**Background**

A toy company wants a solar-powered transforming robot kit for children of eight and over. The child builds it, sets it in the sun and watches it walk. The maker is a plastics toy moulder. Its moulds open in a straight line without side slides, and it has no line for assembling toys, so the kit leaves the works as loose pieces.

**Goals**

- One set of pieces builds three forms: a walking two-legged robot, a scorpion and a tank. The robot is the main form.
- The robot takes real steps on a smooth, level table, at least 40 a minute in half of full sun. Its arms move with the steps.
- Arms, hands, head and panel can be posed by hand and stay where they are put. The panel can be turned toward the sun, and the robot should keep walking.
- A child builds it with one small screwdriver and no glue. No joint needs more than 30 N of push.

**Constraints**

- Volume: 200,000 kits a year.
- Cost: at most 4 US dollars a kit at the works, boxed.
- Power: sunlight only, with no battery. The company's stock panel must be used: 31 x 24 x 2.6 mm under epoxy, giving 1.2 V and 75 mA in full sun.
- Size of the robot, standing ready to walk: at most 100 mm wide, 90 mm deep and 130 mm tall.
- Mass: at most 105 g.
- Toy safety to EN 71-1. Small fingers must not reach the moving drive.

**Design reasoning**

### What 90 milliwatts can lift

The panel gives 1.2 V x 75 mA = 90 mW, and half of full sun leaves 37 mA. That feeds one small motor. I take a coreless 6 x 15 mm motor that draws 30 mA, bought already wired to the panel. At 10 ohm and 0.8 mN m/A, idling at 8 mA, it turns about 10,700 rpm and gives 0.8 x 0.022 = 0.018 mN m.

I plan for a 92.4 g robot. A crank of 2.5 mm lifts it with 0.0924 x 9.81 x 2.5 = 2.3 mN m. With 65 % gear efficiency that needs a ratio of at least 2.3 / (0.0176 x 0.65) = 200. Two steps a turn and 40 steps a minute allow at most 10,700 / 20 = 535.

A crown stage of 32/8 and three spur stages of 36/8 give 4 x 4.5³ = 364.5. The axle turns at 29 rpm, or 58 steps a minute, with 4.2 mN m. On the panel's full 75 mA it stalls at 12.7.

### Choices of layout

| Question | Chosen | Alternative | Why it loses |
|---|---|---|---|
| Gear stages | one crown, three spur | one crown, two spur | 81:1 gives 0.0176 x 81 = 1.4 mN m without losses; 2.3 are needed |
| Shafts | two, 11 mm apart, gears loose on both | one shaft for each stage | four shafts make a row of 3 x 11 + 18.6 = 52 mm; two need 30 |
| Motor | upright, on a crown gear | across the hips | motor and shaft are 19.8 mm long; the hips are 18.2 inside |
| Leg guide | fork sliding on a fixed peg | leg kept parallel | the foot would move only the crank's 5 mm |
| Balance on one foot | prongs past the middle | plain soles | a plain sole ends 26.3 - 13.5 = 12.8 mm short of the middle |
| Panel | tray on a folding mast | upright on the back | a sun 60 degrees high gives an upright panel 75 x cos 60 = 37 mA; one sloping 20 degrees gets 48 even when turned away |

### One turning axle, two legs and two arms

Each hip wheel carries a 3 mm crank pin. Flats on the axle set the pins half a turn apart. A leg link rides on each pin, and its forked foot slides on a guide ring 15.4 mm below the axle. The sole is 46 mm below the pin, so the 5 mm crank stroke becomes about 5 x (46 - 15.4) / 15.4 = 10 mm at the foot.

The link's upper pin swings a rocker on the shoulder, so the arms need no motor. That serves the cost. The rocker's sprung jaws slip at about 20 N mm. One held arm therefore loads the crank with about 20 / 11.4 x 32.6 / 17.9 x 2.5 = 8 mN m. The walk's own 4 makes 12, too near the 12.7 of full sun; in half sun, or with both arms held, the motor can stall. An arm needs only 2 to stay put, so a lighter grip of the jaws has to be worked out.

### Feet that cross

Each sole has two prongs, 36 mm apart, that end 35 - 26.3 = 8.7 mm beyond the robot's middle. One foot then carries the whole robot while the other passes over its prongs. The tips are only 2.4 wide and 1.5 thick, to leave room for that. I estimate 1.7 mm between them, and 0.8 with all play taken up.

### Joints that stay where a child puts them

Most hand-set joints are C-clips sprung 0.1 or 0.2 mm on a moulded bar, with a slit behind the bar so that the arms can bend. Moulded springs press the elbows, toes and head.

| Axis | Needs | Has |
|---|---|---|
| Crank | 2.3 mN m; about 4 at the hardest point, with friction | 4.2 running; stalled 12.7 in full sun, 5.5 in half |
| Shoulder, upper arm, elbow | 5 g x 40 mm = 2.0 mN m at most | about 20, 8 and 8 |
| Mast's root | 20 g x 70 mm = 14 mN m | about 22 |
| Wrist, head, toes, jaws | own small weight | about 15, 5, 4 and 4 |

The friction figures are estimates.

### Getting the leg on without breaking it

The thigh slides up onto two 2.8 mm pegs of the link. Ribs and hooks keep it from rolling. The web between its clips narrows from 2.4 to 1.8 mm, which lets the inner jaws spring. I estimate 20 N of push.

That push acts behind both shin pins, so it loads them unequally. The front one takes 20 x 3.6 / 6.4 = 11 N and the rear one 31 N. The front pin, taken as free at its end, sees 11.25 x 1.5 / 1.05 = 16 MPa. The rear pin is held at both ends and sees 31 x 3 / 8 / 1.05 = 11 MPa. ABS yields near 40.

Three tight sockets would fight over moulding scatter in each shin. So the rear socket locates, the ankle's slot stops rotation, and the front socket is 0.2 mm large and grips by crush ribs.

### What each family is made of

| Pieces | Material | Process | What it asks of the shape |
|---|---|---|---|
| 49 body, limb, mast and head pieces | ABS, blue and white | injection moulding | walls near 1.4 mm, draft, undercuts reached through windows or stepped partings |
| Pinion, crown, two compound gears, output gear | acetal | injection moulding | flat backs for the gate |
| Axle, idler shaft | steel C10C | cold heading; axle flats ground | collar and seat upset from 2 mm wire |
| Two pads under the panel | self-adhesive foam | die cutting | flat strip |
| Motor, panel, four tapping screws | bought | – | – |

At 200,000 kits a year moulding suits all 49 pieces; the moulds' share of a kit's cost isn't known yet. Colour is moulded in, so nothing is painted. Acetal runs on steel with little friction. At stall the output tooth carries 12.7 / 9 = 1.4 N. With a form factor of 0.25 that is 1.4 / (1.2 x 0.5 x 0.25) = 9 MPa, which is low for acetal, as it yields near 60.

### Two leads through four hinges

The leads leave the panel's pads, turn round posts in the tray, run inside the long mast link and cross through the short one. A slack loop at the root hinge lets the mast fold. The gearbox halves pinch the leads as strain relief. There is no switch: shade stops the robot.

### Building it, and opening it again

1. Close the head round its sliding barrel.
2. Stick the panel into the tray, close the mast links over the leads, lay in the head and press on the rails.
3. Stack shafts, gears, roller and motor in the left gearbox half, close it and drive two screws. Clip on the mast.
4. Press on the wheels, then fit links and guide rings.
5. Build each leg and clip it on. The toe goes in before the shin cover, because its wall springs into the cover's room.
6. Build each arm and fasten it with one washer-head screw.

For service the arms and legs come off first, then the guide rings, links and hip wheels. After that the two case screws come out, and the gearbox's pressed shaft and pegs are eased apart.

### Against the brief

| Target | Verdict |
|---|---|
| Three forms | missed so far: only the robot is worked out. The gearbox can stand on its wheels and chest roller with 0.6 mm under the belly, but how the limbs attach in the other forms is open. Pegs and sockets that hold legs and arms as scorpion and as tank have to be worked out, and may change the gearbox, shins and hands |
| 40 steps a minute in half sun | 58 by calculation, on 30 of 37 mA; to be tested with the guards on, as their weight loads the crank, and on a smooth table, where bare ABS soles may slip |
| Arms move with the steps | met: the link's upper pin moves 5 x (15.4 + 14.7) / 15.4 = 10 mm and swings the rocker over 30 degrees |
| Poses hold | to be tested, also after weeks in the sun, as sprung ABS relaxes |
| Walks with the panel turned to the sun | partly missed: it walks with the panel folded, or raised over the feet with the arms forward. With the mast leant back it falls. The mast's hinges need stops where the robot still balances on one foot however the arms are set, leaving the tray's hinge to aim the panel; their angles have to be worked out, and the scorpion may want that travel for its tail |
| One screwdriver, no glue | met: four cross-recess screws, self-adhesive foam |
| Push of 30 N at most | about 20 N for the leg; all joints to be tested |
| 100 x 90 x 130 mm | met: about 89 over the caps, 71 deep and 117 tall; a full stride adds less than 10 to the depth |
| 105 g | planned at 92.4 g without the guards, which leaves 12.6 g for them; to be weighed |
| Stock panel, no battery | met: the 31 x 24 x 2.6 mm panel alone feeds the motor |
| 200,000 a year, no side slides | met: every moulding parts in a straight line |
| Fingers kept from the drive | missed: the gears are enclosed, but hip wheels, cranks and leg links run in the open; a stalled crank pushes with 12.7 / 2.5 = 5 N. Each side needs a guard that keeps small fingers out through the whole stride; its shape has to be worked out round the moving leg, adds mass and must let the tank's wheels reach the floor |
| EN 71-1 | open: the exposed drive stands against it until the guards are drawn; then to be tested |
| 4 dollars | not costed; one motor, moulded colour, few screws and assembly by the child serve it. Prices for pieces, moulds and box must be added up before release |

Three weak spots remain. The rockers' jaws need their lighter grip before their moulds are made. The prongs pass closely, so a bent one will catch; how far a child can bend them for good has to be worked out, and they may need to be stiffer. The spur gears' contact ratio is about 1.3, and may fall to 1.1 with all play taken up; moulding scatter can lower it further, and it must stay above 1.

The three misses in the table bear on mouldings, so each holds up the release for mould making. The model still lacks what they call for: the pegs and sockets for scorpion and tank, the stops in the mast's hinges and the guards.

design.py (build123d, millimetres) builds the pieces and their assembly, and ends with product, the parts list, where each made piece names the folder of its shop programs. Its other words: bodies: what moves as one, the first standing still; joins: how the copies of a body hold; joints: a tree, each at 0 in the pose drawn; stops: copies that meet at the end of a range; loops: pins that close a linkage; couples: gears, screws, belts and cables; cables: drawn only; order: each copy with the way it comes from, and how far; show: about six seconds of the product at work; yearly: how many are made in a year; spec: the ratings, loads, sizes and flows of such a product; drives: what moves each axis; balances: it walks, flies, swims or balances. Part 1 of 3:

FILE: design.py
"""Solar three-form robot kit, built as the walking biped. x runs to the robot's left, y backward, z up."""

import functools
import math

from build123d import *


# ---- All mouldings
WALL = 1.4
DRAFT = 1.0
RIB_DRAFT = 0.6
PLAY = 0.2  # running fits, on the diameter
TIGHT = 0.1  # how far a clip is sprung open on its bar
SPRUNG = 0.2  # the same for long, soft springs: rockers, heels, toes and the head's two fingers
SOCKET_GRIP, CRUSH = 0.02, 0.2  # a socket's bore is this much under its peg, and the tips of its three ribs this much, on the diameter
SOCKET_SLOT = 0.4  # a slotted socket is this much longer than its peg is thick
SHAFT_GRIP = 0.04  # the output gear's bore is this much under its seat, whose knurl bites into it
BARB = 0.2  # a clip's throat is this much narrower than its bore
SLIT = 1.0  # lets a clip's arms bend
PIVOT_CATCH = 1.2  # a toe springs its pins this far into the shin
LEAD = 0.3  # lead-in of pegs and sockets
PEG_D = 2.0
PEG_LENGTH = 2.4
SCREW_D = 2.0  # tapping screws 2 x 8 and 2 x 6
PILOT_D = 1.6

# ---- Gear train: 8/32 and three times 8/36 give 364.5 to 1
MODULE = 0.5
PRESSURE_ANGLE = 20
BACKLASH = 0.1  # comes off the wheels' teeth
MOTOR_TEETH, CROWN_TEETH, PINION_TEETH, WHEEL_TEETH = 8, 32, 8, 36
MOTOR_SHIFT, SHIFT = 0.3, 0.5
MOTOR_PINION_D, PINION_D, WHEEL_D = 5.0, 5.4, 18.6
MOTOR_PINION_LENGTH = 3.4
GEAR_FACE = 1.2
PINION_FACE = 3.0
CROWN_TOOTH = [(7.6, 0.8, 0.4), (8.7, 1.36, 0.24)]  # radius, width at the root, width at the tip
CROWN_TOOTH_HEIGHT = 1.1
CROWN_LENGTH = 7.2  # its pinion keeps the third gear 0.7 off the motor pinion with all end play taken up
OUTPUT_HUB_D, OUTPUT_HUB_LENGTH, OUTPUT_LEAD = 4.8, 3.2, 0.2
END_PLAY = 0.1  # at each face in a stack of gears
SHAFT_D, BEARING_PLAY = 2.0, 0.1  # loose gears and the axle run with this play; the idler shaft is pressed into the case
AXLE_COLLAR, AXLE_SEAT_D = (3.0, 0.5), 2.3  # the output gear passes freely over the axle's end, onto this seat and up to this collar
AXLE_FLAT = (0.4, 3.7)  # depth and length of the flat at each end, which sets the cranks half a turn apart
CROWN_X, OUTPUT_X = -3.9, 5.3  # the gears' flat backs
THIRD_X = CROWN_X + CROWN_LENGTH + END_PLAY
SECOND_X = OUTPUT_X - AXLE_COLLAR[1] - END_PLAY - PINION_FACE - GEAR_FACE
AXLE_LENGTH, IDLER_LENGTH = 29.8, 18.0
IDLER_X = 0.4
IDLER = (MODULE * (PINION_TEETH + WHEEL_TEETH) / 2, 0.0)
MOTOR_D, MOTOR_LENGTH = 6.0, 15.0  # coreless 615 motor
MOTOR_SHAFT_D, MOTOR_SHAFT_LENGTH = 0.8, 4.8
MOTOR_TILT = 14
MOTOR_FACE, MOTOR_PINION_AT = 12.4, 7.5  # from the idler shaft

# ---- Gearbox, about the axle. A crowned body is its outline (y, z, radius) at the seam, that at its side, and its half width
HIP_HALF, CHEST_HALF, TROUGH_HALF = 10.5, 15.5, 7.2
# Belly, groin, belt and arch stay 0.6 or more off a floor that touches the hip wheels and the chest roller, on which the tank runs
BELLY = ([(-11.6, -4.4, 6), (-6, -11.5, 3), (10, -11.5), (10, 11.6), (-7.8, 11.6, 2), (-11.6, 6.5, 3)],
         [(-9.4, -3.8, 6), (-4.5, -10.5, 3), (10, -10.5), (10, 11), (-6, 11, 2), (-9.4, 6, 3)], HIP_HALF)
BACK = ([(6.5, -26, 2), (14, -26, 3), (22.9, -10, 14), (22.9, 6.5, 4), (17.8, 11.7, 2), (5, 11.7), (0.5, -19)],
        [(7.5, -22.5, 2), (13.5, -22.5, 3), (18.8, -9, 10), (18.8, 5.5, 3), (16, 10.2, 2), (6, 10.2), (6, -17)], 13.0)
GROIN = ([(-12, -8.8, 2), (-3.4, -19.8, 4), (9, -19.8), (9, -5.5), (-9.4, -5.5)],
         [(-9.4, -10, 2), (-2.6, -18.8, 4), (9, -18.8), (9, -6), (-7.2, -6)], 5.6)
BELT = ([(-11.9, 2.4), (-7, 2.4), (-7, 5), (-11.9, 5)], [(-9.9, 2.4), (-7, 2.4), (-7, 5), (-9.9, 5)], 10.1)
ARCH = ([(-11.7, -5), (-8, -13), (-3, -13), (-3, -9), (-10, -3.6)], [(-7.8, -10), (-5.6, -13), (-3.2, -13), (-3.2, -9), (-6, -8)], 9.7)
WAIST = ([(-8, 7.5), (6, 7.5), (6, 21), (-8, 21)], [(-7.2, 7.5), (6, 7.5), (6, 21), (-7.2, 21)], 4.8)
SPINE = [(2, 6.5), (16, 6.5), (20, 13, 1), (20, 22, 1), (15, 26), (2, 26)]
CHEST = [(-7, 16.4, 4), (9, 16.4, 2), (20.8, 25.5, 2), (20.8, 31.5, 2), (16.5, 36, 2), (2, 35.4, 8), (-11.4, 30.5, 4), (-12.6, 19.5, 5)]
TROUGH = [(-16, 27.8), (7.3, 32), (8.4, 31), (12.5, 14.3), (13.6, 13.3), (28, 13.3), (28, 43), (-16, 43)]  # the folded mast lies in it
CHEST_GUSSET = [(-12, 28), (-7, 28.8), (-7, 34), (-12, 34)]
CHEST_GROOVES = [((8.8, 23.4), 8, 1.2, 66), ((5.8, 22.2), 6, 1.2, 70)]  # middle, length, width, slant
BULKHEAD = [(-12, -13.4), (23, -13.4), (23, -12), (-12, -12)]  # closes the gear chamber
WHEEL_ARCH_R = 13.0
EYE = [(19.5, 30), (26.6, 31.5, 1), (25, 38.5, 1), (15, 35.3)]  # eye, post and side peg are idle in the biped; how the limbs plug on for the other two forms is left out
EYE_WINDOW = [(21.3, 31.9), (24.9, 32.7), (23.9, 36.6), (19, 35)]
POST = [(6, 34), (10, 34), (10, 39.5, 1), (6, 39.5, 1)]
EYE_THICK = 2.0
SIDE_PEG, SIDE_PEG_STEPS, SIDE_PEG_HOLE = (15.5, -6), [(4.2, 19), (3, 23)], (1.3, 2.0)
BACK_PEG = [(18, -16), (24, -16), (24, -13), (18, -13)]
GUIDE_PEG = (2.1, -15.4)
GUIDE_BASE_D, GUIDE_D = 5.2, 4.0  # the post, and the guide ring's neck that seats on it
GUIDE_STEM = (2.8, 5.5)  # the ring's stem, pressed into the post
SHOULDER_AXIS = (0.0, 28.5)
SHOULDER_BASE_D, SHOULDER_SLEEVE_D, SHOULDER_JOURNAL_D = 8.4, 6.6, 4.4
MAST_PIVOT = (16.0, 19.0)
ROLLER_AXIS, ROLLER_D, ROLLER_WIDTH, ROLLER_PIN_D = (-8.4, 21.5), 9.8, 5.6, 2.6
ROLLER_WINDOW = [(-15, 16), (-4, 16), (-4, 26.8), (-15, 26.8)]
CASE_SCREWS = [(-2, 13.8), (11, -15.6)]
CASE_SCREW_LENGTH, SCREW_SEAT_X, SCREW_WELL_D, BOSS_D = 8, 1.5, 4.3, 4.0
CASE_PEGS = [(10.3, -23.3), (-1.8, 27.2)]
CRADLE_RIBS, CRADLE_RIB, CRADLE_WIDTH = (14.5, 24), 1.1, 10.6
LEAD_NOTCH, LEAD_PINCH = [(6, 27.2), (11, 27.2), (11, 30.6), (6, 30.6)], 0.5  # the case's halves squeeze both leads here, as their strain relief
TROUGH_LOOP = [((2.4, 12, 26.4), (0.8, -0.4, -0.4)), ((5.4, 11.8, 22.2), (0, 0, -1)), ((3, 12, 19.8), (-1, 0, 0)),  # slack for the mast's first hinge: place and heading
               ((0.6, 11.6, 22.2), (0, -0.2, 1)), ((0.5, 10.7, 26), (-0.1, -0.2, 1))]
LEAD_D, LEAD_GAP, LEAD_WAY_IN = 0.6, 3.0, (8.4, 29)  # 32 AWG stranded; the gap is the notches' length in the mast

# ---- Hip wheels, leg links, rockers
HIP_WHEEL_X, HIP_WHEEL_D, HIP_WHEEL_WIDTH, TREAD_GROOVES = 11.5, 25.0, 4.0, 28
HIP_HUB_D, HIP_HUB_OUT = 5.0, 0.7
SPOKE_WINDOWS = [(62, 46), (-62, 46), (118, 34), (-118, 34), (160, 26), (-160, 26)]  # middle and span, in degrees from the crank pin
CRANK_R, CRANK_PIN_D, CRANK_PIN_LENGTH = 2.5, 3.0, 3.8
LINK_X, LINK_THICK, LINK_PIN_Z, LINK_PIN_D = 16.0, 2.2, 14.7, 3.0
LINK = [(-3, -20.5, 0.6), (3, -20.5, 0.6), (5.8, -17, 4), (5.8, 0, 20), (4, 18.6, 3.6), (-4, 18.6, 3.6), (-5.8, 0, 20), (-5.8, -17, 4)]
LINK_SLOT_TOP, RING_D, RING_THICK, RING_SUNK = -12.2, 5.8, 1.3, 0.8
THIGH_PEG_Y, THIGH_PEG_D = 3.9, 2.8
# The thigh slides up between seats and hooks: the pegs' ears and the ribs take an inward roll, the web's two hooks an outward one
THIGH_WEB, THIGH_RIB = (2.4, -5.6, 1.4), (3.2, 4.8, -6.4)  # width, foot and top; inner side, outer side and foot
THIGH_WEB_TAPER = (-2.8, 1.8)  # from this height the web narrows to that width, so the thigh's inner jaws have room to spring over the pegs
THIGH_HOOKS = [(3.9, 6.8, -1.1, 1.1), (1.2, 2.9, -5.1, -3)]  # y and z of a peg's ear and of a web's hook
HOOK_THICK, HOOK_GAP = 1.5, 0.04
ROCKER_X, ROCKER_THICK, ROCKER_R = 18.5, 2.2, 7.0
ROCKER_FORK = [(-6.9, -1), (-4.6, -16, 8), (-2.6, -19.6, 0.6), (2.6, -19.6, 0.6), (4.6, -16, 8), (6.9, -1)]
ROCKER_HOOK = [(5, 3), (8.4, 0.4), (9.3, 2), (13.3, 2, 0.6), (13.3, -3.2, 1), (9.5, -5.8, 1), (8.2, -5.8), (8.2, -1.6), (5, -1.6)]
ROCKER_SLOT_TOP = -10.4
ROCKER_JAW, ROCKER_JAW_ROOT = 1.5, 40  # two curved jaws grip the shoulder's sleeve; their thickness, and half the angle of their root
ROCKER_LUG = [(-6, 3), (-9.2, 2.4, 0.4), (-9.2, 0.8, 0.4), (-6.2, -2)]  # stops the arm before its spike can reach the thigh

# ---- Leg. The shin is drawn upright, x from its seam; the foot with y from the crank pin and z from the floor
SEAM_X, LEG_LENGTH = 26.3, 46.0
SHIN_LEAN, SHIN_SEAT = 7, (-0.4, 5.1)  # the shin leans forward, and stands with this point on the middle of the sole
THIGH_X, THIGH_THICK = 22.2, 3.0
THIGH = [(-7.2, 1.6, 0.6), (-7.2, -2, 2), (-12.8, -7.8, 1), (-12.8, -14.2, 1), (-1.4, -14.2, 2), (2.2, -8.4, 2), (5.8, -6.6, 2), (7.2, -0.6, 2), (7.2, 1.6, 0.6)]
THIGH_SLIT = (5.0, 1.4)  # length and width of the slit behind each clip
THIGH_PINS, THIGH_PIN_D = [(-3.6, -11.4), (-10, -11.4)], 2.2
INNER_DEPTH, OUTER_DEPTH, HEEL_HALF = 5.5, 10.0, 3.8
CALF = [(-16, 15.3, 1), (7, 15.3, 1), (7, 27), (9, 30.5, 1), (9, 35, 1.5), (-4.5, 41.5, 3), (-16, 41.5, 2)]
CALF_BEVELS = [0.6, 0.6, 0.8, 0.8, 1.6, 2.4, 3.0]
KNEE = [(-16.4, 33.5), (-11.5, 33.5), (-11.5, 44.4, 1.2), (-16.4, 44.4, 1.8)]
CUFF = [(-16.5, 14.9), (-6, 14.9), (-6, 19), (-16.5, 19)]
SHANK = [(-7.3, 5.95, 0.5), (6.5, 4.25, 0.5), (6.5, 20), (-7.3, 20)]
HEEL = [(3, 4.9), (13, 3.7, 2), (15.9, 7, 1), (15.9, 23.5, 1), (12, 27.4, 1), (3, 25)]
ANKLE = [(-15.6, 8, 2.4), (-3.6, 8), (-3.6, 19), (-12, 19), (-15.6, 13, 3)]
ANKLE_DEPTHS = (3.7, 8.9)
TOE_AXIS, JAW_AXIS, HINGE_PIN_D = (-10.8, 10.8), (12.9, 8.6), 2.4
HEEL_SLIT, TOE_BOSS_D = (10, 1.6), 4.2  # the slit makes the heel's rear wall a spring on the jaw's bar
SHIN_PEG = (-4, 12.8)
SHIN_TAB_PITCH, SHIN_TAB = 4.8, (5.0, 1.6, 3.2)
OUTER_VENTS, OUTER_VENT = [(1, 21.5), (1.4, 26.5), (1.8, 31.5)], (9, 2.4, -30)  # length, width, slant
VENT_DEPTH = 2.6
INNER_VENTS, INNER_VENT = [(-4.4, 19.8), (-4, 25.2), (-3.6, 30.6)], (16, 3.2, -24)
SHIN_BOSS, SHIN_BOSS_D = (-4.5, 17.6), 4.6
DIMPLE = [(-17, 27.5), (-16, 27.5), (-14.8, 33), (-17, 33)]
DIMPLE_HALF = 2.2
COVER_THICK, COVER_HINGE, COVER_FINGER_WIDTH = 1.5, (1.2, 8.3), 4.0
# The finger over the cover's bar, from the bar's middle: root, underside with its stop and barb, tip and back
COVER_FINGER = [(-1.2, 4.7), (0.8, 4.7), (0.8, 1.8), (-0.2, 1.8), (-0.2, 0.8), (0.8, 0.8), (0.8, -0.4), (0.45, -0.7), (0.45, -1), (1, -1.5), (1.8, -1.5), (1.8, 5.3), (1.2, 5.9), (-1.2, 5.9)]
COVER = [(-16, 6.6, 1.5), (16, 6.6, 1.5), (16, 26.5, 1.5), (-4.5, 39, 3), (-16, 39, 3)]
COVER_SLOTS = [((-3.4, 16.6), 19), ((-8, 24.2), 8.5), ((8.6, 18), 9), ((-7.6, 31.6), 9.5), ((8.4, 24.8), 8)]
COVER_SLOT_WIDTH, COVER_SLOT_SLANT = 3.2, -20
COVER_PEG = (-13.2, 36.6)
TOE_CENTRE, TOE_HALF = 2.6, 8.0  # one symmetric toe serves both feet
TOE_ROWS = [(0.2, -30, 3.8, -20.5), (3, -29.6, 3.8, -20.2), (6, -27.6, 4.2, -19.2), (8.5, -24, 4.8, -17), (10.6, -18.8, 5.6, -13.4)]  # z, nose, its half width, shoulder
TOE_OPENING = [(4.2, -18, 2), (6.6, -14.2, 3), (6.6, -5)]
TOE_NOTCH, TOE_INSTEP = (1.8, 2.4), (9.6, -26.4, 0.3)  # width and depth; the raised instep's width, nose and height
TOE_STEP = [(-19.8, -1), (-19.8, 2.8), (-18.6, 4.4), (-14, 4.4), (-11.5, 5.6), (-8.6, 5.6), (-7.2, 7), (-7.2, 9.6), (-8.4, 10.8), (-3, 12), (-3, -1)]
JAW = [(-2.4, -2.4, 1.6), (3.4, -2.6, 1), (6, 3.2, 1), (13, 3), (14.6, -1.4), (16.6, -1.6, 0.5), (17.4, 3.6, 1), (14, 7, 1), (4, 7, 2), (-2.4, 1.6, 1.6)]
JAW_WINDOW_END = 14.6
SOLE_Y, SOLE_TOP = 1.2, 4.0
SOLE = [(-13.5, -7, 2), (-10, -13, 1), (-4, -17.8), (6.5, -17.8), (6.5, 17.8), (-4, 17.8), (-10, 13, 1), (-13.5, 7, 2)]
SOLE_HOLES, SOLE_HOLE_D = [(-10.3, 0), (-8.6, -8.2), (-8.6, 8.2)], 2.6
SOLE_SEAM_Y, SOLE_SEAM = 4.6, (-14, -4.6, 1.0, 0.4)  # two grooves beside the middle block: their ends, width and depth
SOLE_RIBS = [(4.6, -12.6), (13, -8.8)]  # y and inner end; they stiffen the sole against the twist of its prongs
PRONG_Y, PRONG_WIDTH, PRONG_THICK, PRONG_TIP, PRONG_HEEL = 18.0, 2.4, 1.5, -35.0, 7.0  # slim where they step over the other foot's
PRONG_ROOT, PRONG_TAPER = 3.4, (-12, -17)  # the root's width, and where it narrows
PRONG_CREST = [(-20, 1.2, 0.3), (-11, 3.8, 0.5), (1, 3.8, 0.7), (6.2, 2.2, 0.7)]  # x, height, half width on top

# ---- Mast, tray, rails, panel
MAST_BAR_D, MAST_HALF, MAST_THICK, MAST_END = 3.0, 5.0, 6.4, 2.6
SHORT_MAST, COLLAR_PITCH, LONG_MAST = 16.0, 9.0, 24.0
MAST_PEG_D, MAST_PEG_AT, MAST_CHANNEL_AT = 1.6, 5.4, 7.0
MAST_SLIT = (3.7, 2.3)  # length and width of the slit behind each clip
COLLAR_PLATE = (17.5, 8.4, 1.5)
TRAY_HALF, TRAY_SIDE, ARM_INNER = 20.0, 18.7, 11.3  # at the front corners, under the rails, between the arms
TRAY_PIVOT, HEAD_PIVOT = (23.5, -7.5), (41.6, 3.3)
RAIL_TOP = [(1.8, 0.7), (12, 2.7), (23, 3.7), (35, 3.3), (47.6, 2.0)]
RAIL_EDGE = [(7.3, -5.6), (25, -3.9), (28, -1.4), (47.4, -5.2)]  # the lower edge of its skirt
RAIL_END = [(47.6, -11.4), (50, -10.6), (51, -0.6)]
RAIL_WEDGE, RAIL_WEDGE_TOP = [(19.4, 3), (20, 3), (21.1, 10.6), (19.4, 11.2)], -1.4
RAIL_PLAN = [(16, 0), (20.2, 0), (20.2, 53), (ARM_INNER, 53), (ARM_INNER, 26), (16, 19)]
TRAY_KEEL = [(-1.2, -3.5), (6.4, -10.3), (17, -15), (20, -10.7), (27.3, -4.5)]
ARM_KEEL = [(28.3, -3.6), (32, -4.4), (39.7, -10.3), (47.2, -11.4)]
TRAY_LIP, TRAY_CORNER_LENGTH = [(1.6, 0), (0, 0), (-1.1, -2.7)], 11.5  # the lip has an upright land for the gate
TRAY_RIBS, TRAY_RIB = (1.6, 4.8, 8.8), (3.0, 1.4, 0.5)  # under the front corners: their y; length, width and height
RAIL_PEGS, RAIL_PEG_D, RAIL_PEG_X = [(29.5, 2.6, -2.2), (44.6, 1.4, -9)], 2.6, 15.0  # y, the peg's root, its socket's floor
RAIL_PEG_LENGTH = 4.2
ARM_POCKET = [(32.2, 4), (32.3, -2.8), (38, -7), (42.2, -7), (42.3, 4)]
HEAD_FINGER = [(-2, -10.4), (-1.7, -0.75), (-1.25, -0.75), (-0.5, -1.5), (-0.3, -10.4)]  # from the head's pivot; its ramp is sprung on the pin
HEAD_FINGER_WIDTH = 2.6
PANEL = (31.0, 24.0, 2.6)
PANEL_FRONT, PANEL_SLOPE = (1.9, -3.3), 4
PAD_X, PAD_AT, PAD_D = 5.6, 13.0, 1.6  # the solder pads under the panel
SLACK_LOOP = (5.6, -2.2)  # where the leads turn back in the tray's well
LEAD_POST, LEAD_POST_D = (3.0, 9.6), 2.4  # each lead turns round a post, which takes a pull off its solder pad
FOAM, FOAM_X, FOAM_AT = (5.0, 16.0, 1.0), 11.0, 10.5

# ---- Head, about its pivot. A body is its outline (x, z, radius) at the seam, that at its far face, and its depth
HEAD_PIN_D, HEAD_PIN_END = 3.0, 14.4
EAR = [(8, 7.4), (9.6, 6.9), (11, 3.6)]  # x, radius
CREST = ([(9.3, 1.4), (7.6, 18.4, 1.5)], [(6.2, 1.4), (3.8, 16.6, 1.2)], 9.6)
BROW = ([(9.5, -1), (8.2, 9, 1.5)], [(7.2, 0.4), (6.6, 5.6, 1)], 14.6)
FACE = ([(8, -9.8, 2.5), (8.8, 4.6)], [(4.8, -8.8, 2), (6.5, 4.6)], 11.0)
CHIN = ([(6.6, -10.1, 1), (6.6, -7.3)], [(4.8, -9.7, 0.8), (4.8, -7.5)], 12.4)
SKULL = ([(8, -9.8, 2.5), (9.5, -1), (7.6, 18.4, 1.5)], [(6, -6.2, 1.5), (7.4, -1), (6, 13.6, 1.5)], 9.5)
CREST_SIDE = [(-17, -13), (12, -13), (12, 0), (4.6, 21), (-5.4, 21), (-10.8, 2), (-17, 2)]  # the crest tapers upward, in (y, z)
SENSOR_DIMPLE, SENSOR_DEPTH = (5.0, 5.4), 10.6  # its width and floor, and where it ends
VISOR = [(0, -2), (1.2, -3.8), (5.6, -2.6), (5.8, 1.2)]
MOUTH = [(3, -8.1), (2.3, -5.9), (3.5, -4.4), (0, -4.8)]
HEAD_PEGS, HEAD_PEG_D = [(5.8, 12), (5.8, -6.8)], 1.8
BARREL_Z, BARREL_STOP = 0.8, -7.0
SLEEVE, SLEEVE_LENGTH, SLEEVE_BORE, SLEEVE_LIP = (8.7, 9.7), 17.7, (6.1, 7.1), 2.2
BARREL, BARREL_LENGTH, MUZZLE_D = (5.2, 6.2), 20.5, 2.8
FLANGE, HEAD_GUIDE = 1.2, 3.0

# ---- Arm
SHOULDER_X, SHOULDER_PLATE, DOME_RIM = 21.0, 3.0, 2.0
SHOULDER_SCREW_X = SHOULDER_X + SHOULDER_PLATE + PLAY / 2  # the washer screw seats on the journal's end, clear of the shoulder
DOME_CENTRE, DOME = (7.0, 4.2), [(10.5, 2), (10.3, 6), (8.6, 9), (5, 10.6), (0, 11)]  # radius, x
SHOULDER_BASE_R, SCREW_POCKET_R = 7.5, 3.6
SPIKE = [(-3, 6.5), (-16.8, 1.8), (-17, 2.2), (-19, 1.8, 2), (-24.8, -2, 0.5), (-24.6, -2.9), (-3, -2.9)]
SPIKE_TIP, SPIKE_TIP_HEIGHT = [(-17.1, -2.8), (-17.1, 2), (-19, 1.6), (-24.4, -2), (-24.3, -2.8)], 3.9
SCREW_NOTCH = [(0, 2.6), (-9, 2.6), (-9, -9), (1.5, -9), (1.5, 0)]
STOP_PIN, STOP_PIN_D, STOP_PIN_LENGTH = (-1.7, 8.4), 2.4, 1.1
ARM_BAR, ARM_BAR_D, ARM_SLOT = (8.0, 8.5), 2.0, 3.8  # x and z of the bar in the shoulder
ARM_REST_Z, ARM_REST_HEIGHT = 1.0, 1.6  # the hanging arm's stop
ARM_SPREAD, ARM_HEAD = 120, (2.7, 2.2)  # the head is the half width and height of the arm's clip
UPPER_ARM_LENGTH, UPPER_ARM_WIDTH, UPPER_ARM_THICK = 20.3, 4.4, 3.6
ARM_SLIT, ELBOW_FORK = (4.8, SLIT), (7.2, 1.8)  # the slits behind the upper arm's clip and above its elbow pins
ELBOW_RING_D, ELBOW_GRIPS = 5.4, (0.04, 0.1)  # rings on the inner and the outer cheek press the legs of that fork in by this much
WASHER_D, WASHER_SCREW_LENGTH = 6.4, 6
ELBOW_PIN_D, ELBOW_R, FOREARM_HALF, FOREARM_HEIGHT = 3.0, 5.4, 5.0, 8.8
ELBOW_LINK_END, FOREARM_PEGS = -14.5, (-8.4, -12)
WRIST_Y, WRIST_BAR_D, WRIST_GAP = -21.0, 2.4, 4.0
HAND_PALM = [(1.6, 17.4), (1.6, 2.6), (-2.6, 2.3, 0.4), (-2.6, -8.6), (7, -8.6), (7, 8), (5.4, 17.4)]
HAND_BACK = [(4.6, 13.6, 1), (4.6, -7), (7.4, -9.8, 1), (11.2, -8.8, 2), (11.4, -1.4, 6), (10.4, 4, 20), (7.4, 13.6, 1.5)]
FIST = [(-2.8, -9.2, 0.8), (2.1, -12.8, 2), (7.6, -9.4, 0.8), (6, -7, 0.6), (2, -8.6, 1), (-1.6, -7.4, 0.6)]
HAND_SLIT, HAND_CLIP_PITCH = (4.4, 1.8), 5.6
HAND_THICK, FIST_THICK = 5.8, 7.0
HAND_WINDOW = [(5.8, -4.6), (9.8, -4.6), (9.8, -1.8), (5.8, -1.8)]
HAND_POCKETS = [[(5.9, -0.4), (9.8, -0.4), (9, 4), (7.2, 10), (5.9, 10)], [(7.8, -8), (9.8, -7.8), (9.8, -5.8), (6.4, -5.8)]]
STEM_X, STEM_D, STEM = 3.5, 3.6, (17.4, 23.4)
CAP_D, CAP_LENGTH = 7.0, 8.6

# ---- The pose, in degrees
CRANK_ANGLE, JAW_ANGLE = -66, -12
SHORT_MAST_ANGLE, COLLAR_ANGLE, LONG_MAST_ANGLE, TRAY_ANGLE = 83, 156, 190, 20
HEAD_ANGLE = 6
SHOULDER_ANGLE = 12  # from the rocker; the right arm is set like the left, so that its fist swings clear of the thigh
ELBOW_ANGLES, WRIST_ANGLE = (11, 13), -23

SIDE, PLAN = Plane.YZ, Plane.XY  # sketches of (y, z) stacked along x, and of (x, y) along z
FRONT = Plane.XZ  # sketches of (x, z), stacked along -y


# ---------------------------------------------------------------- sketches and features
def slope(degrees):
    return math.tan(math.radians(degrees))


def polar(radius, degrees, centre=(0, 0)):
    return centre[0] + radius * math.cos(math.radians(degrees)), centre[1] + radius * math.sin(math.radians(degrees))


def hinge(at, degrees=0.0, x=0.0):
    """A frame at (y, z), turned about x."""
    return Pos(x, *at) * Rot(degrees, 0, 0)


def point(frame, *at):
    return list((frame * Pos(*at)).position)


def way_of(frame, *direction):
    return list((frame * Pos(*direction)).position - frame.position)


def rectangle(u0, u1, v0, v1, radius=0):
    return [(u0, v0, radius), (u1, v0, radius), (u1, v1, radius), (u0, v1, radius)]


def centred(size, at=(0, 0), radius=0):
    return rectangle(at[0] - size[0] / 2, at[0] + size[0] / 2, at[1] - size[1] / 2, at[1] + size[1] / 2, radius)


def turned_by(points, degrees, to=(0, 0)):
    c, s = math.cos(math.radians(degrees)), math.sin(math.radians(degrees))
    return [(to[0] + c * u - s * v, to[1] + s * u + c * v, *rest) for u, v, *rest in points]


def both_sides(half):
    """A whole outline from its half at positive u."""
    return [*half, *((-u, *rest) for u, *rest in reversed(half) if u)]


def inset(points, by):
    """The outline with its edges moved inward, all by one amount or each by its own; corner radii follow."""
    corners = [Vector(p[0], p[1]) for p in points]
    by = by if isinstance(by, list) else [by] * len(points)
    hand = math.copysign(1, sum(a.cross(b).Z for a, b in zip(corners, corners[1:] + corners[:1])))
    moved = []
    for k, corner in enumerate(corners):
        a, b = (corner - corners[k - 1]).normalized(), (corners[(k + 1) % len(corners)] - corner).normalized()
        sine = a.cross(b).Z * hand
        spot = corner + (b * by[k - 1] - a * by[k]) / sine
        radius = points[k][2] if len(points[k]) > 2 else 0
        moved.append((spot.X, spot.Y, radius and max(radius - math.copysign(1, sine) * min(by[k - 1], by[k]), 0.25)))
    return moved


def outline(points, plane, height=0.0):
    """A sketch through points (u, v) or (u, v, corner radius), at that height above the plane."""
    corners, turns = [plane.from_local_coords((p[0], p[1], height)) for p in points], []
    for k, corner in enumerate(corners):
        a, b = (corners[k - 1] - corner).normalized(), (corners[(k + 1) % len(corners)] - corner).normalized()
        radius, half = points[k][2] if len(points[k]) > 2 else 0, math.acos(a.dot(b)) / 2
        reach = radius / math.tan(half)
        turns.append((corner + a * reach, corner + (a + b).normalized() * (radius / math.sin(half) - radius), corner + b * reach))
    edges = []
    for turn, following in zip(turns, turns[1:] + turns[:1]):
        if (turn[0] - turn[2]).length > 1e-6:
            edges.append(Edge.make_three_point_arc(*turn))
        edges.append(Edge.make_line(turn[2], following[0]))
    return Face(Wire(edges))


def pad(points, start, end, plane=SIDE, draft=0.0, bevel=0.0, mode=Mode.ADD):
    """Extrudes an outline from start to end, narrowing by the draft; bevel breaks the far edge, all round or edge by edge."""
    if not draft and not bevel:
        return extrude(outline(points, plane, start), amount=end - start, dir=plane.z_dir, mode=mode)
    deep = max(bevel) if isinstance(bevel, list) else bevel
    shoulder = end - math.copysign(deep, end - start)
    narrow = inset(points, abs(shoulder - start) * slope(draft))
    sections = [outline(points, plane, start), outline(narrow, plane, shoulder)]
    if deep:
        sections.append(outline(inset(narrow, bevel), plane, end))
    return loft(sections, ruled=True, mode=mode)


def lathe(profile, at=(0, 0), plane=SIDE, mode=Mode.ADD):
    """Revolves a profile of (radius, height) about the plane's normal through at."""
    centre = plane.from_local_coords(at)
    return revolve(outline(profile, Plane(centre, plane.x_dir, -plane.y_dir)), Axis(centre, plane.z_dir), mode=mode)


def peg(at, d, start, end, plane=SIDE, draft=0.0, lead=0.0, mode=Mode.ADD):
    """A round peg of diameter d at its free end, with a lead-in there."""
    way, r = math.copysign(1, end - start), d / 2
    tip = [(r, end - way * lead), (r - lead, end)] if lead else [(r, end)]
    return lathe([(0, start), (r + abs(end - start) * slope(draft), start), *tip, (0, end)], at, plane, mode)


def hole(at, d, mouth, floor, plane=SIDE, draft=0.0, lead=0.0):
    """A round hole of diameter d at its floor, with a lead-in at its mouth."""
    way, wide = math.copysign(1, floor - mouth), d / 2 + abs(floor - mouth) * slope(draft)
    rim = [(wide + lead, mouth), (wide, mouth + way * lead)] if lead else [(wide, mouth)]
    return lathe([(0, mouth), *rim, (d / 2, floor), (0, floor)], at, plane, Mode.SUBTRACT)


def slot(at, length, width, degrees=0):
    """The outline of a round-ended slot."""
    return turned_by(centred((length, width), radius=width / 2 - 0.05), degrees, at)


def clip(at, bar, degrees, reach, slit, start, end, plane=SIDE, tight=TIGHT, draft=0.0):
    """Cuts a C-clip that is sprung on its bar; the mouth opens toward degrees and flares out to reach, and a slit (length, width) runs back from its middle."""
    half, neck, (length, width) = (bar - tight - BARB) / 2, 0.25 * bar, slit
    mouth = [(0, -half), (neck, -half), (reach + 0.2, -half - LEAD), (reach + 0.2, half + LEAD), (neck, half), (0, half)]
    hole(at, bar - tight, start, end, plane)
    pad(turned_by(mouth, degrees, at), start, end, plane, mode=Mode.SUBTRACT)
    pad(turned_by(slot((-length / 2, 0), length, width), degrees, at), start, end, plane, draft=-draft, mode=Mode.SUBTRACT)


def crush_rib(at, degrees):
    """The section of a sharp rib whose tip is at a point, with its root toward degrees."""
    return turned_by([(0, 0), (0.4, -0.23), (0.4, 0.23)], degrees, at)


def socket(at, d, mouth, floor, plane=SIDE, room=-SOCKET_GRIP):
    """A bore for a peg of diameter d. Its ribs are crushed by the peg, so it still grips at the loose end of the moulding tolerance, or with room round the peg."""
    way, r = math.copysign(1, floor - mouth), (d + room) / 2
    with BuildPart(mode=Mode.PRIVATE) as bore:
        lathe([(0, mouth), (r + LEAD, mouth), (r, mouth + way * LEAD), (r, floor), (0, floor)], at, plane)
        for degrees in (30, 150, 270):
            pad(crush_rib(polar((d - CRUSH) / 2, degrees, at), degrees), mouth + way * LEAD, floor, plane, mode=Mode.SUBTRACT)
    add(bore.part, mode=Mode.SUBTRACT)


def slotted_socket(at, d, degrees, mouth, floor, plane=SIDE):
    """A socket that leaves its peg free along degrees and grips it between two flanks, each with a crush rib."""
    throat, bore = mouth + math.copysign(LEAD, floor - mouth), slot(at, d + SOCKET_SLOT, d - SOCKET_GRIP, degrees)
    with BuildPart(mode=Mode.PRIVATE) as pocket:
        loft([outline(inset(bore, -LEAD), plane, mouth), outline(bore, plane, throat), outline(bore, plane, floor)], ruled=True)
        for across in (degrees - 90, degrees + 90):
            pad(crush_rib(polar((d - CRUSH) / 2, across, at), across), throat, floor, plane, mode=Mode.SUBTRACT)
    add(pocket.part, mode=Mode.SUBTRACT)


def crowned(rim, crown, depth, wall=0.0, plane=SIDE, way=1, mode=Mode.ADD):
    """A body that rises from its rim at the seam and curves in to its crown; with wall, the room inside it."""
    sections = []
    for step in (0, 0.25, 0.5, 0.75, 1):
        blend = [tuple(p + (q - p) * step**2 for p, q in zip(a, b)) for a, b in zip(rim, crown)]
        sections.append(outline(inset(blend, wall + step * depth * slope(1.5 * DRAFT)), plane, way * step * (depth - wall)))
    return loft(sections, mode=mode)


def mirrored(part):
    with BuildPart() as other:
        mirror(part, about=Plane.YZ)
    return other.part


# ---------------------------------------------------------------- gears, shafts, motor
def gear_sketch(teeth, shift, tip_d, plane, height, backlash=0.0):
    """Involute teeth, the first on the plane's u axis."""
    alpha = math.radians(PRESSURE_ANGLE)
    pitch = MODULE * teeth / 2
    base, root = pitch * math.cos(alpha), pitch - MODULE * (1.25 - shift)
    thick = MODULE * (math.pi / 2 + 2 * shift * math.tan(alpha)) - backlash

    def flank(radius, tooth, hand):
        roll = math.acos(min(base / radius, 1))
        half = thick / (2 * pitch) + math.tan(alpha) - alpha - math.tan(roll) + roll
        return plane.from_local_coords((*polar(radius, 360 * tooth / teeth + hand * math.degrees(half)), height))

    low, edges = max(base, root), []
    radii = [low, (low + tip_d / 2) / 2, tip_d / 2]
    for k in range(teeth):
        edges += [Edge.make_line(flank(root, k, -1), flank(low, k, -1))] if low > root else []
        edges.append(Edge.make_three_point_arc(*(flank(r, k, -1) for r in radii)))
        edges.append(Edge.make_line(flank(tip_d / 2, k, -1), flank(tip_d / 2, k, 1)))
        edges.append(Edge.make_three_point_arc(*(flank(r, k, 1) for r in reversed(radii))))
        edges += [Edge.make_line(flank(low, k, 1), flank(root, k, 1))] if low > root else []
        edges.append(Edge.make_line(flank(root, k, 1), flank(root, k + 1, -1)))
    return Face(Wire(edges))


def make_motor_pinion():
    with BuildPart() as pinion:
        extrude(gear_sketch(MOTOR_TEETH, MOTOR_SHIFT, MOTOR_PINION_D, PLAN, 0, BACKLASH / 2), amount=MOTOR_PINION_LENGTH)
        socket((0, 0), MOTOR_SHAFT_D, MOTOR_PINION_LENGTH, 0, PLAN)
    return pinion.part


def make_crown_gear():
    top = GEAR_FACE + CROWN_TOOTH_HEIGHT
    with BuildPart() as tooth:
        loft([outline([(GEAR_FACE, -root / 2), (top, -tip / 2), (top, tip / 2), (GEAR_FACE, root / 2)], FRONT, -radius) for radius, root, tip in CROWN_TOOTH])
    with BuildPart() as crown:
        peg((0, 0), 2 * CROWN_TOOTH[1][0] + 0.1, 0, GEAR_FACE)
        add([tooth.part.rotate(Axis.X, 360 * (k + 0.5) / CROWN_TEETH) for k in range(CROWN_TEETH)])
        extrude(gear_sketch(PINION_TEETH, SHIFT, PINION_D, SIDE, GEAR_FACE), amount=CROWN_LENGTH - GEAR_FACE)
        hole((0, 0), SHAFT_D + BEARING_PLAY, 0, CROWN_LENGTH, lead=LEAD)
    return crown.part


def make_compound_gear():
    with BuildPart() as gear:
        extrude(gear_sketch(WHEEL_TEETH, -SHIFT, WHEEL_D, SIDE, 0, BACKLASH), amount=GEAR_FACE)
        extrude(gear_sketch(PINION_TEETH, SHIFT, PINION_D, SIDE, GEAR_FACE), amount=PINION_FACE)
        hole((0, 0), SHAFT_D + BEARING_PLAY, 0, GEAR_FACE + PINION_FACE, lead=LEAD)
    return gear.part


def make_output_gear():
    with BuildPart() as gear:
        extrude(gear_sketch(WHEEL_TEETH, -SHIFT, WHEEL_D, SIDE, 0, BACKLASH), amount=GEAR_FACE)
        peg((0, 0), OUTPUT_HUB_D, GEAR_FACE, OUTPUT_HUB_LENGTH, draft=DRAFT)
        hole((0, 0), AXLE_SEAT_D - SHAFT_GRIP, 0, OUTPUT_HUB_LENGTH, lead=OUTPUT_LEAD)
    return gear.part


def shaft_profile(length, steps=()):
    """(radius, x) of a wire with chamfered ends; steps stand on it in between."""
    r, half = SHAFT_D / 2, length / 2
    return [(0, -half), (r - LEAD, -half), (r, LEAD - half), *steps, (r, half - LEAD), (r - LEAD, half), (0, half)]


def axle_profile():
    (collar_d, thick), seat, end = AXLE_COLLAR, AXLE_SEAT_D / 2, OUTPUT_X + OUTPUT_HUB_LENGTH
    collar = [(SHAFT_D / 2, OUTPUT_X - thick), (collar_d / 2, OUTPUT_X - thick), (collar_d / 2, OUTPUT_X), (seat, OUTPUT_X)]
    return shaft_profile(AXLE_LENGTH, [*collar, (seat, end - LEAD), (SHAFT_D / 2, end)])


def make_axle():
    """Both flats face +z. The gear's seat is knurled, and drawn plain"""
    depth, length = AXLE_FLAT
    with BuildPart() as axle:
        lathe(axle_profile())
        for way in (1, -1):
            pad(rectangle(-SHAFT_D, SHAFT_D, SHAFT_D / 2 - depth, SHAFT_D), way * (AXLE_LENGTH / 2 - length), way * AXLE_LENGTH / 2, mode=Mode.SUBTRACT)
    return axle.part


def make_idler_shaft():
    with BuildPart() as shaft:
        lathe(shaft_profile(IDLER_LENGTH))
    return shaft.part


def make_motor_case():
    with BuildPart() as case:
        Cylinder(MOTOR_D / 2, MOTOR_LENGTH, align=(Align.CENTER, Align.CENTER, Align.MIN))
        fillet(case.edges().filter_by(GeomType.CIRCLE), 0.3)
        hole((0, 0), MOTOR_SHAFT_D + 0.06, 0, MOTOR_LENGTH - 2, PLAN)
    return case.part


def make_motor_rotor():
    with BuildPart() as rotor:
        peg((0, 0), MOTOR_SHAFT_D, MOTOR_LENGTH - 2.1, -MOTOR_SHAFT_LENGTH, PLAN, lead=0.1)
    return rotor.part


def tapping_screw(length, washer=0.0):
    """A pan head with a cross recess on a pointed shank; washer is the diameter of its collar."""
    r, collar = SCREW_D / 2, 0.5 if washer else 0
    head = [(washer / 2, 0), (washer / 2, collar), (1.9, collar)] if washer else [(1.9, 0)]
    with BuildPart() as screw:
        lathe([(0, -length), (0.2, -length), (r, 1.6 - length), (r, 0), *head, (1.9, collar + 1.66, 0.8), (0, collar + 1.66)], plane=PLAN)
        for size in ((2.2, 0.5), (0.5, 2.2)):
            pad(centred(size), collar + 1.7, collar + 0.7, PLAN, draft=6, mode=Mode.SUBTRACT)
    return screw.part


def make_screw():
    return tapping_screw(CASE_SCREW_LENGTH)


def make_washer_screw():
    return tapping_screw(WASHER_SCREW_LENGTH, WASHER_D)


# ---------------------------------------------------------------- gearbox
def along_motor(start, end, width):
    """A strip across the motor's axis, between two distances from the idler shaft."""
    return turned_by(rectangle(start, end, -width / 2, width / 2), 90 + MOTOR_TILT, IDLER)


@functools.cache
def gearbox_body(wall=0.0):
    """The left half as one solid, or the room that lies a wall inside it."""
    arch = WHEEL_ARCH_R + wall
    with BuildPart() as body:
        crowned(*BACK, wall)
        pad([(-arch, -arch), (arch, -arch, arch - 0.1), (arch, 2 * arch), (-arch, 2 * arch)], HIP_HALF - wall, CHEST_HALF, draft=-DRAFT, mode=Mode.SUBTRACT)
        for swell in (BELLY, GROIN, WAIST):
            crowned(*swell, wall)
        pad(inset(SPINE, wall), 0, TROUGH_HALF + WALL - wall, draft=DRAFT)
        pad(inset(CHEST, wall), 0, CHEST_HALF - wall, draft=DRAFT, bevel=1.2 - 0.6 * wall)
    return body.part


@functools.cache
def gearbox_openings():
    """The mast's trough and the roller's window, both open toward the seam."""
    with BuildPart() as openings:
        pad(TROUGH, 0, TROUGH_HALF, draft=RIB_DRAFT)
        pad(ROLLER_WINDOW, 0, (ROLLER_WIDTH + 2 * PLAY) / 2)
    return openings.part


def inside_gearbox(features):
    """Trims ribs and bosses to the middle of the gearbox's wall."""
    return features & gearbox_body(WALL / 2)


@functools.cache
def gearbox_half():
    """All that the two halves share, drawn as the left one."""
    with BuildPart() as ribs:
        pad(inset(TROUGH, -WALL - 0.2), CHEST_HALF, 0, draft=RIB_DRAFT)
        pad(TROUGH, 0, CHEST_HALF, draft=RIB_DRAFT, mode=Mode.SUBTRACT)
        stops = (MOTOR_FACE - CRADLE_RIB - 0.1, MOTOR_FACE + MOTOR_LENGTH + 0.1)
        for at in (*CRADLE_RIBS, *stops):
            pad(along_motor(at, at + CRADLE_RIB, CRADLE_WIDTH), MOTOR_D / 4 if at in stops else 0, CHEST_HALF, draft=-RIB_DRAFT)
        pad(slot((ROLLER_AXIS[0] - 3, ROLLER_AXIS[1]), ROLLER_PIN_D + 6.6, ROLLER_PIN_D + 0.6), ROLLER_WIDTH / 2 + PLAY, CHEST_HALF, draft=-RIB_DRAFT)
        pad(CHEST_GUSSET, TROUGH_HALF, CHEST_HALF, draft=-RIB_DRAFT)
        pad(BULKHEAD, 0, CHEST_HALF, draft=-RIB_DRAFT)
        for at in CASE_PEGS:
            peg(at, BOSS_D, CHEST_HALF, 0, draft=RIB_DRAFT)
    with BuildPart() as half:
        add(gearbox_body())
        crowned(*BELT)
        crowned(*ARCH)
        pad(BACK_PEG, 0, 1.5, bevel=0.6)
        add(gearbox_body(WALL), mode=Mode.SUBTRACT)
        peg(GUIDE_PEG, GUIDE_BASE_D, GROIN[2] - WALL, LINK_X - PLAY / 2, draft=DRAFT)
        add(inside_gearbox(ribs.part))
        add(gearbox_openings(), mode=Mode.SUBTRACT)
        motor_seat = Plane((0, *IDLER), (1, 0, 0), (0, *polar(1, 90 + MOTOR_TILT)))
        hole((0, 0), MOTOR_D - TIGHT, MOTOR_FACE, MOTOR_FACE + MOTOR_LENGTH, motor_seat)
        pad(LEAD_NOTCH, 0, LEAD_PINCH / 2, mode=Mode.SUBTRACT)
        peg(ROLLER_AXIS, ROLLER_PIN_D, ROLLER_WIDTH / 2 + PLAY, 0, draft=RIB_DRAFT, lead=LEAD)
        peg(MAST_PIVOT, MAST_BAR_D + 1, TROUGH_HALF, MAST_HALF + PLAY / 2, draft=2 * DRAFT)
        peg(MAST_PIVOT, MAST_BAR_D - MAST_HALF * slope(RIB_DRAFT), TROUGH_HALF, 0, draft=RIB_DRAFT)  # full size in the middle of the clip

        stem_floor = LINK_X - PLAY / 2 - GUIDE_STEM[1] - 0.4
        socket(GUIDE_PEG, GUIDE_STEM[0], LINK_X - PLAY / 2, stem_floor)
        hole(GUIDE_PEG, GUIDE_STEM[0], 1, stem_floor - WALL, draft=RIB_DRAFT)
        peg(SHOULDER_AXIS, SHOULDER_BASE_D, CHEST_HALF, ROCKER_X - PLAY / 2, draft=DRAFT)
        peg(SHOULDER_AXIS, SHOULDER_JOURNAL_D, ROCKER_X - PLAY / 2, SHOULDER_SCREW_X, draft=RIB_DRAFT, lead=LEAD)
        hole(SHOULDER_AXIS, PILOT_D - 0.1, SHOULDER_SCREW_X, CHEST_HALF, draft=RIB_DRAFT, lead=LEAD)
        for groove in CHEST_GROOVES:
            pad(slot(*groove), CHEST_HALF - 0.4, CHEST_HALF, mode=Mode.SUBTRACT)
        for d, end in SIDE_PEG_STEPS:
            peg(SIDE_PEG, d, BACK[2] - WALL, end, draft=RIB_DRAFT, lead=LEAD)
        hole(SIDE_PEG, SIDE_PEG_HOLE[0], end, end - SIDE_PEG_HOLE[1], draft=DRAFT)
        for plate in (EYE, POST):
            add(pad(plate, TROUGH_HALF, TROUGH_HALF + EYE_THICK, mode=Mode.PRIVATE).cut(gearbox_body(WALL / 2)))
        add(pad(EYE_WINDOW, TROUGH_HALF, TROUGH_HALF + EYE_THICK, mode=Mode.PRIVATE).cut(gearbox_body()), mode=Mode.SUBTRACT)
    return half.part


def make_gearbox_left():
    """Carries both shafts while the gears are stacked on them; takes the screws' heads, and has the pegs."""
    floor = HIP_HALF - WALL
    with BuildPart() as wells:
        for at in CASE_SCREWS:
            peg(at, SCREW_WELL_D + 2, CHEST_HALF, 0, draft=RIB_DRAFT)
    with BuildPart() as half:
        add(gearbox_half())
        hole((0, 0), WHEEL_D + 0.5, 0, OUTPUT_X + GEAR_FACE + 0.3, draft=DRAFT)  # thins the belly round the output gear
        add(inside_gearbox(wells.part))
        for at in CASE_SCREWS:
            hole(at, SCREW_WELL_D, CHEST_HALF, SCREW_SEAT_X, draft=RIB_DRAFT)
            hole(at, SCREW_D + PLAY, SCREW_SEAT_X, 0)
        for at in CASE_PEGS:
            peg(at, PEG_D, 0, -PEG_LENGTH, lead=LEAD)
        axle_boss, idler_boss = OUTPUT_X + OUTPUT_HUB_LENGTH + END_PLAY, THIRD_X + GEAR_FACE + PINION_FACE + END_PLAY
        peg((0, 0), BOSS_D + 0.4, floor, axle_boss, draft=RIB_DRAFT)
        hole((0, 0), SHAFT_D + BEARING_PLAY, axle_boss, HIP_HALF, lead=0.2)
        peg(IDLER, BOSS_D + 0.4, floor, idler_boss, draft=RIB_DRAFT)
        socket(IDLER, SHAFT_D, idler_boss, IDLER_X + IDLER_LENGTH / 2)
    return half.part


def make_gearbox_right():
    """Closes over the shafts' ends, and takes the screws' threads."""
    floor, pilot = HIP_HALF - WALL, CASE_SCREW_LENGTH - SCREW_SEAT_X + 0.7
    with BuildPart() as bosses:
        for at in CASE_SCREWS:
            peg(at, BOSS_D, CHEST_HALF, 0, draft=RIB_DRAFT)
        pad(centred((BOSS_D - 0.6, 2), (CASE_SCREWS[1][0], BULKHEAD[0][1] - 0.5)), 0, CHEST_HALF, draft=-RIB_DRAFT)  # ties the lower boss to the bulkhead
    with BuildPart() as half:
        add(gearbox_half())
        add(inside_gearbox(bosses.part))
        peg(CASE_SCREWS[0], BOSS_D, WAIST[2] - 0.3, pilot + WALL, draft=RIB_DRAFT)
        for at in CASE_SCREWS:
            hole(at, PILOT_D - 0.1, 0, pilot, draft=RIB_DRAFT, lead=LEAD)
        for at in CASE_PEGS:
            socket(at, PEG_D, 0, PEG_LENGTH + 0.4)
        axle_boss, idler_boss = END_PLAY - SECOND_X, END_PLAY / 2 - CROWN_X
        peg((0, 0), BOSS_D, floor, axle_boss, draft=RIB_DRAFT)
        hole((0, 0), SHAFT_D + BEARING_PLAY, axle_boss, HIP_HALF, draft=RIB_DRAFT, lead=0.2)
        peg(IDLER, BOSS_D + 0.2, floor, idler_boss, draft=RIB_DRAFT)
        idler_end = IDLER_LENGTH / 2 - IDLER_X
        hole(IDLER, SHAFT_D + 2 * LEAD, idler_boss, idler_end - PEG_LENGTH, draft=RIB_DRAFT)
        socket(IDLER, SHAFT_D, idler_end - PEG_LENGTH, idler_end + 0.3)
    return mirrored(half.part)

def make_chest_roller():
    """Turns freely in the chest's window."""
    r, half = ROLLER_D / 2, ROLLER_WIDTH / 2
    with BuildPart() as roller:
        lathe([(0, -half), (r, -half, 0.8), (r, half, 0.8), (0, half)])
        for way in (1, -1):
            lathe([(2.6, way * half), (r - 1.2, way * half), (r - 1.25, way * 0.8), (2.65, way * 0.8)], mode=Mode.SUBTRACT)
        hole((0, 0), ROLLER_PIN_D + PLAY, -half, half, lead=LEAD)
    return roller.part


# ---------------------------------------------------------------- crank and links
def make_hip_wheel():
    """x = 0 is the inner edge of the rim; the crank pin stands at +y and the bore's flat at +z, so a wheel turned round has its pin opposite."""
    r, face = HIP_WHEEL_D / 2, HIP_WHEEL_WIDTH
    web, inner = face - 0.5, r - 1.7
    with BuildPart() as wheel:
        lathe([(0, web - WALL), (inner - 0.05, web - WALL), (inner, 0), (r, 0), (r - 0.06, face, 0.5), (inner, face), (inner - 0.3, web), (0, web)])
        for k in range(TREAD_GROOVES):
            pad(turned_by([(r + 0.2, -0.6), (r - 0.3, -0.3), (r - 0.3, 0.3), (r + 0.2, 0.6)], 360 * k / TREAD_GROOVES), 1.1, face, mode=Mode.SUBTRACT)
        for middle, span in SPOKE_WINDOWS:
            corners = [polar(5.2, middle - span / 3), polar(9.6, middle - span / 2), polar(9.8, middle), polar(9.6, middle + span / 2), polar(5.2, middle + span / 3)]
            pad([(*p, 0.4) for p in corners], 0, face, mode=Mode.SUBTRACT)
        peg((0, 0), HIP_HUB_D, web, -HIP_HUB_OUT, draft=DRAFT)
        pad(slot((CRANK_R / 2, 0), CRANK_R + HIP_HUB_D, HIP_HUB_D), web, LINK_X - HIP_WHEEL_X - PLAY)
        peg((CRANK_R, 0), CRANK_PIN_D, face, LINK_X - HIP_WHEEL_X + CRANK_PIN_LENGTH, draft=RIB_DRAFT, lead=LEAD)
        floor, flat = AXLE_LENGTH / 2 - HIP_WHEEL_X, SHAFT_D / 2 - AXLE_FLAT[0]
        socket((0, 0), SHAFT_D, -HIP_HUB_OUT, floor)
        start = floor - AXLE_FLAT[1] + PLAY
        pad([(start, SHAFT_D / 2 + 0.2), (start, flat + LEAD), (start + LEAD, flat), (floor + 0.2, flat), (floor + 0.2, SHAFT_D / 2 + 0.2)], -1.1, 1.1, FRONT)
    return wheel.part


def thigh_hooks():
    """The outlines of the leg link's four hooks."""
    return [rectangle(way * y0, way * y1, z0, z1) for y0, y1, z0, z1 in THIGH_HOOKS for way in (1, -1)]


@functools.cache
def hook_windows():
    """The ways through the leg link for the cores that form the hooks' backs."""
    with BuildPart() as windows:
        for hook in thigh_hooks():
            pad(hook, THIGH_X - LINK_X + THIGH_THICK + HOOK_GAP, -1, draft=-RIB_DRAFT)
    return windows.part


def make_leg_link():
    """The origin is on the crank pin, at the inner face."""
    seat, (web, foot, top), (rib_in, rib_out, rib_foot) = THIGH_X - LINK_X, THIGH_WEB, THIGH_RIB
    back, (taper, tip) = seat + THIGH_THICK + HOOK_GAP, THIGH_WEB_TAPER
    with BuildPart() as link:
        pad(LINK, 0, LINK_THICK, bevel=0.3)
        pad(slot((0, LINK_SLOT_TOP - 8), GUIDE_D + PLAY + 16, GUIDE_D + PLAY, 90), 0, LINK_THICK, mode=Mode.SUBTRACT)
        pad(slot((0, LINK_SLOT_TOP - 8), RING_D + 2 * PLAY + 16, RING_D + 2 * PLAY, 90), LINK_THICK - RING_SUNK, LINK_THICK, mode=Mode.SUBTRACT)
        peg((0, LINK_PIN_Z), LINK_PIN_D + 3.2, LINK_THICK, ROCKER_X - LINK_X - PLAY / 2)  # bears on the rocker's fork
        peg((0, LINK_PIN_Z), LINK_PIN_D, LINK_THICK, ROCKER_X + ROCKER_THICK - LINK_X, lead=LEAD)
        peg((0, 0), CRANK_PIN_D + 2.4, LINK_THICK, seat, draft=DRAFT)
        for way in (1, -1):
            peg((way * THIGH_PEG_Y, 0), THIGH_PEG_D + 0.7, LINK_THICK - 0.4, seat, draft=DRAFT)
            pad(rectangle(way * rib_in, way * rib_out, rib_foot, -1.2), seat, LINK_THICK - 0.4, draft=-RIB_DRAFT)
        pad(both_sides([(web / 2, foot, 0.4), (web / 2, taper), (tip / 2, top, 0.4)]), back + HOOK_THICK, LINK_THICK, draft=-RIB_DRAFT)
        add(hook_windows(), mode=Mode.SUBTRACT)
        for y in (-THIGH_PEG_Y, THIGH_PEG_Y):
            peg((y, 0), THIGH_PEG_D - 2 * seat * slope(RIB_DRAFT), seat, 0, draft=RIB_DRAFT)
            peg((y, 0), THIGH_PEG_D, seat, back + HOOK_THICK, lead=LEAD)
        for hook in thigh_hooks():
            pad(hook, back, back + HOOK_THICK)
        hole((0, 0), CRANK_PIN_D + PLAY, 0, CRANK_PIN_LENGTH + 0.3, draft=RIB_DRAFT, lead=LEAD)
    return link.part


def make_guide_ring():
    """The link's fork slides on its neck and under its rim; x = 0 is the rim's inner face."""
    neck, (stem_d, stem) = LINK_THICK - RING_SUNK + PLAY, GUIDE_STEM
    with BuildPart() as ring:
        peg((0, 0), RING_D, 0, RING_THICK, lead=LEAD)
        peg((0, 0), GUIDE_D, 0, -neck)
        peg((0, 0), stem_d, -neck, -neck - stem, lead=LEAD)
        hole((0, 0), GUIDE_D - 2, RING_THICK, 1 - neck, draft=DRAFT, lead=0.5)
    return ring.part


def make_rocker_left():
    """Swings the arm. Its jaws grip the shoulder's sleeve with about 20 N mm, and slip when the arm is set or held; hook and lug stop the shoulder's pin."""
    bore = SHOULDER_SLEEVE_D - SPRUNG
    jaws = bore + 2 * ROCKER_JAW
    with BuildPart() as gap:
        peg((0, 0), jaws + 2 * SLIT, 0, ROCKER_THICK)
        hole((0, 0), jaws, 0, ROCKER_THICK)
        pad(rectangle(-SLIT / 2, SLIT / 2, 0, jaws / 2 + SLIT / 2), 0, ROCKER_THICK)
        pad([(0, 0), polar(jaws, -90 - ROCKER_JAW_ROOT), polar(jaws, -90 + ROCKER_JAW_ROOT)], 0, ROCKER_THICK, mode=Mode.SUBTRACT)
    with BuildPart() as rocker:
        peg((0, 0), 2 * ROCKER_R, 0, ROCKER_THICK)
        for plate in (ROCKER_FORK, ROCKER_HOOK, ROCKER_LUG):
            pad(plate, 0, ROCKER_THICK)
        pad(slot((0, ROCKER_SLOT_TOP - 8), LINK_PIN_D + PLAY + 16, LINK_PIN_D + PLAY, 90), 0, ROCKER_THICK, mode=Mode.SUBTRACT)
        peg((0, 0), 2 * ROCKER_R - 0.4, ROCKER_THICK, SHOULDER_X - ROCKER_X)
        add([gap.part, Pos(SHOULDER_X - ROCKER_X - ROCKER_THICK, 0, 0) * gap.part], mode=Mode.SUBTRACT)
        hole((0, 0), bore, SHOULDER_X - ROCKER_X, 0, lead=LEAD)
    return rocker.part


def make_rocker_right():
    return mirrored(make_rocker_left())


# ---------------------------------------------------------------- leg
def make_thigh_left():
    """The origin is on the crank pin's axis, at the inner face."""
    with BuildPart() as thigh:
        pad(THIGH, 0, THIGH_THICK, bevel=LEAD)
        for y in (-THIGH_PEG_Y, THIGH_PEG_Y):
            clip((y, 0), THIGH_PEG_D, 90, THIGH[0][1], THIGH_SLIT, 0, THIGH_THICK)
        pad(centred((THIGH_WEB[0] + PLAY, PLAY - 2 * THIGH_WEB[1]), radius=0.5), 0, THIGH_THICK, mode=Mode.SUBTRACT)
        for at in THIGH_PINS:
            hole(at, THIGH_PIN_D + PLAY / 2, 0, THIGH_THICK, lead=LEAD)
    return thigh.part


def make_thigh_right():
    return mirrored(make_thigh_left())


SHIN_ON_FOOT = hinge((SOLE_Y, SOLE_TOP), SHIN_LEAN) * hinge(SHIN_SEAT).inverse()
SHIN_PINS = [tuple(point(SHIN_ON_FOOT.inverse(), 0, y, z + LEG_LENGTH)[1:]) for y, z in THIGH_PINS]
SHIN_SLOT_ANGLE = math.degrees(math.atan2(SHIN_PINS[0][1] - SHIN_PEG[1], SHIN_PINS[0][0] - SHIN_PEG[0]))  # the ankle's slot points at the rear pin
TOE_PIN = tuple(point(SHIN_ON_FOOT, 0, *TOE_AXIS)[1:])
THIGH_SEAT = THIGH_X - SEAM_X
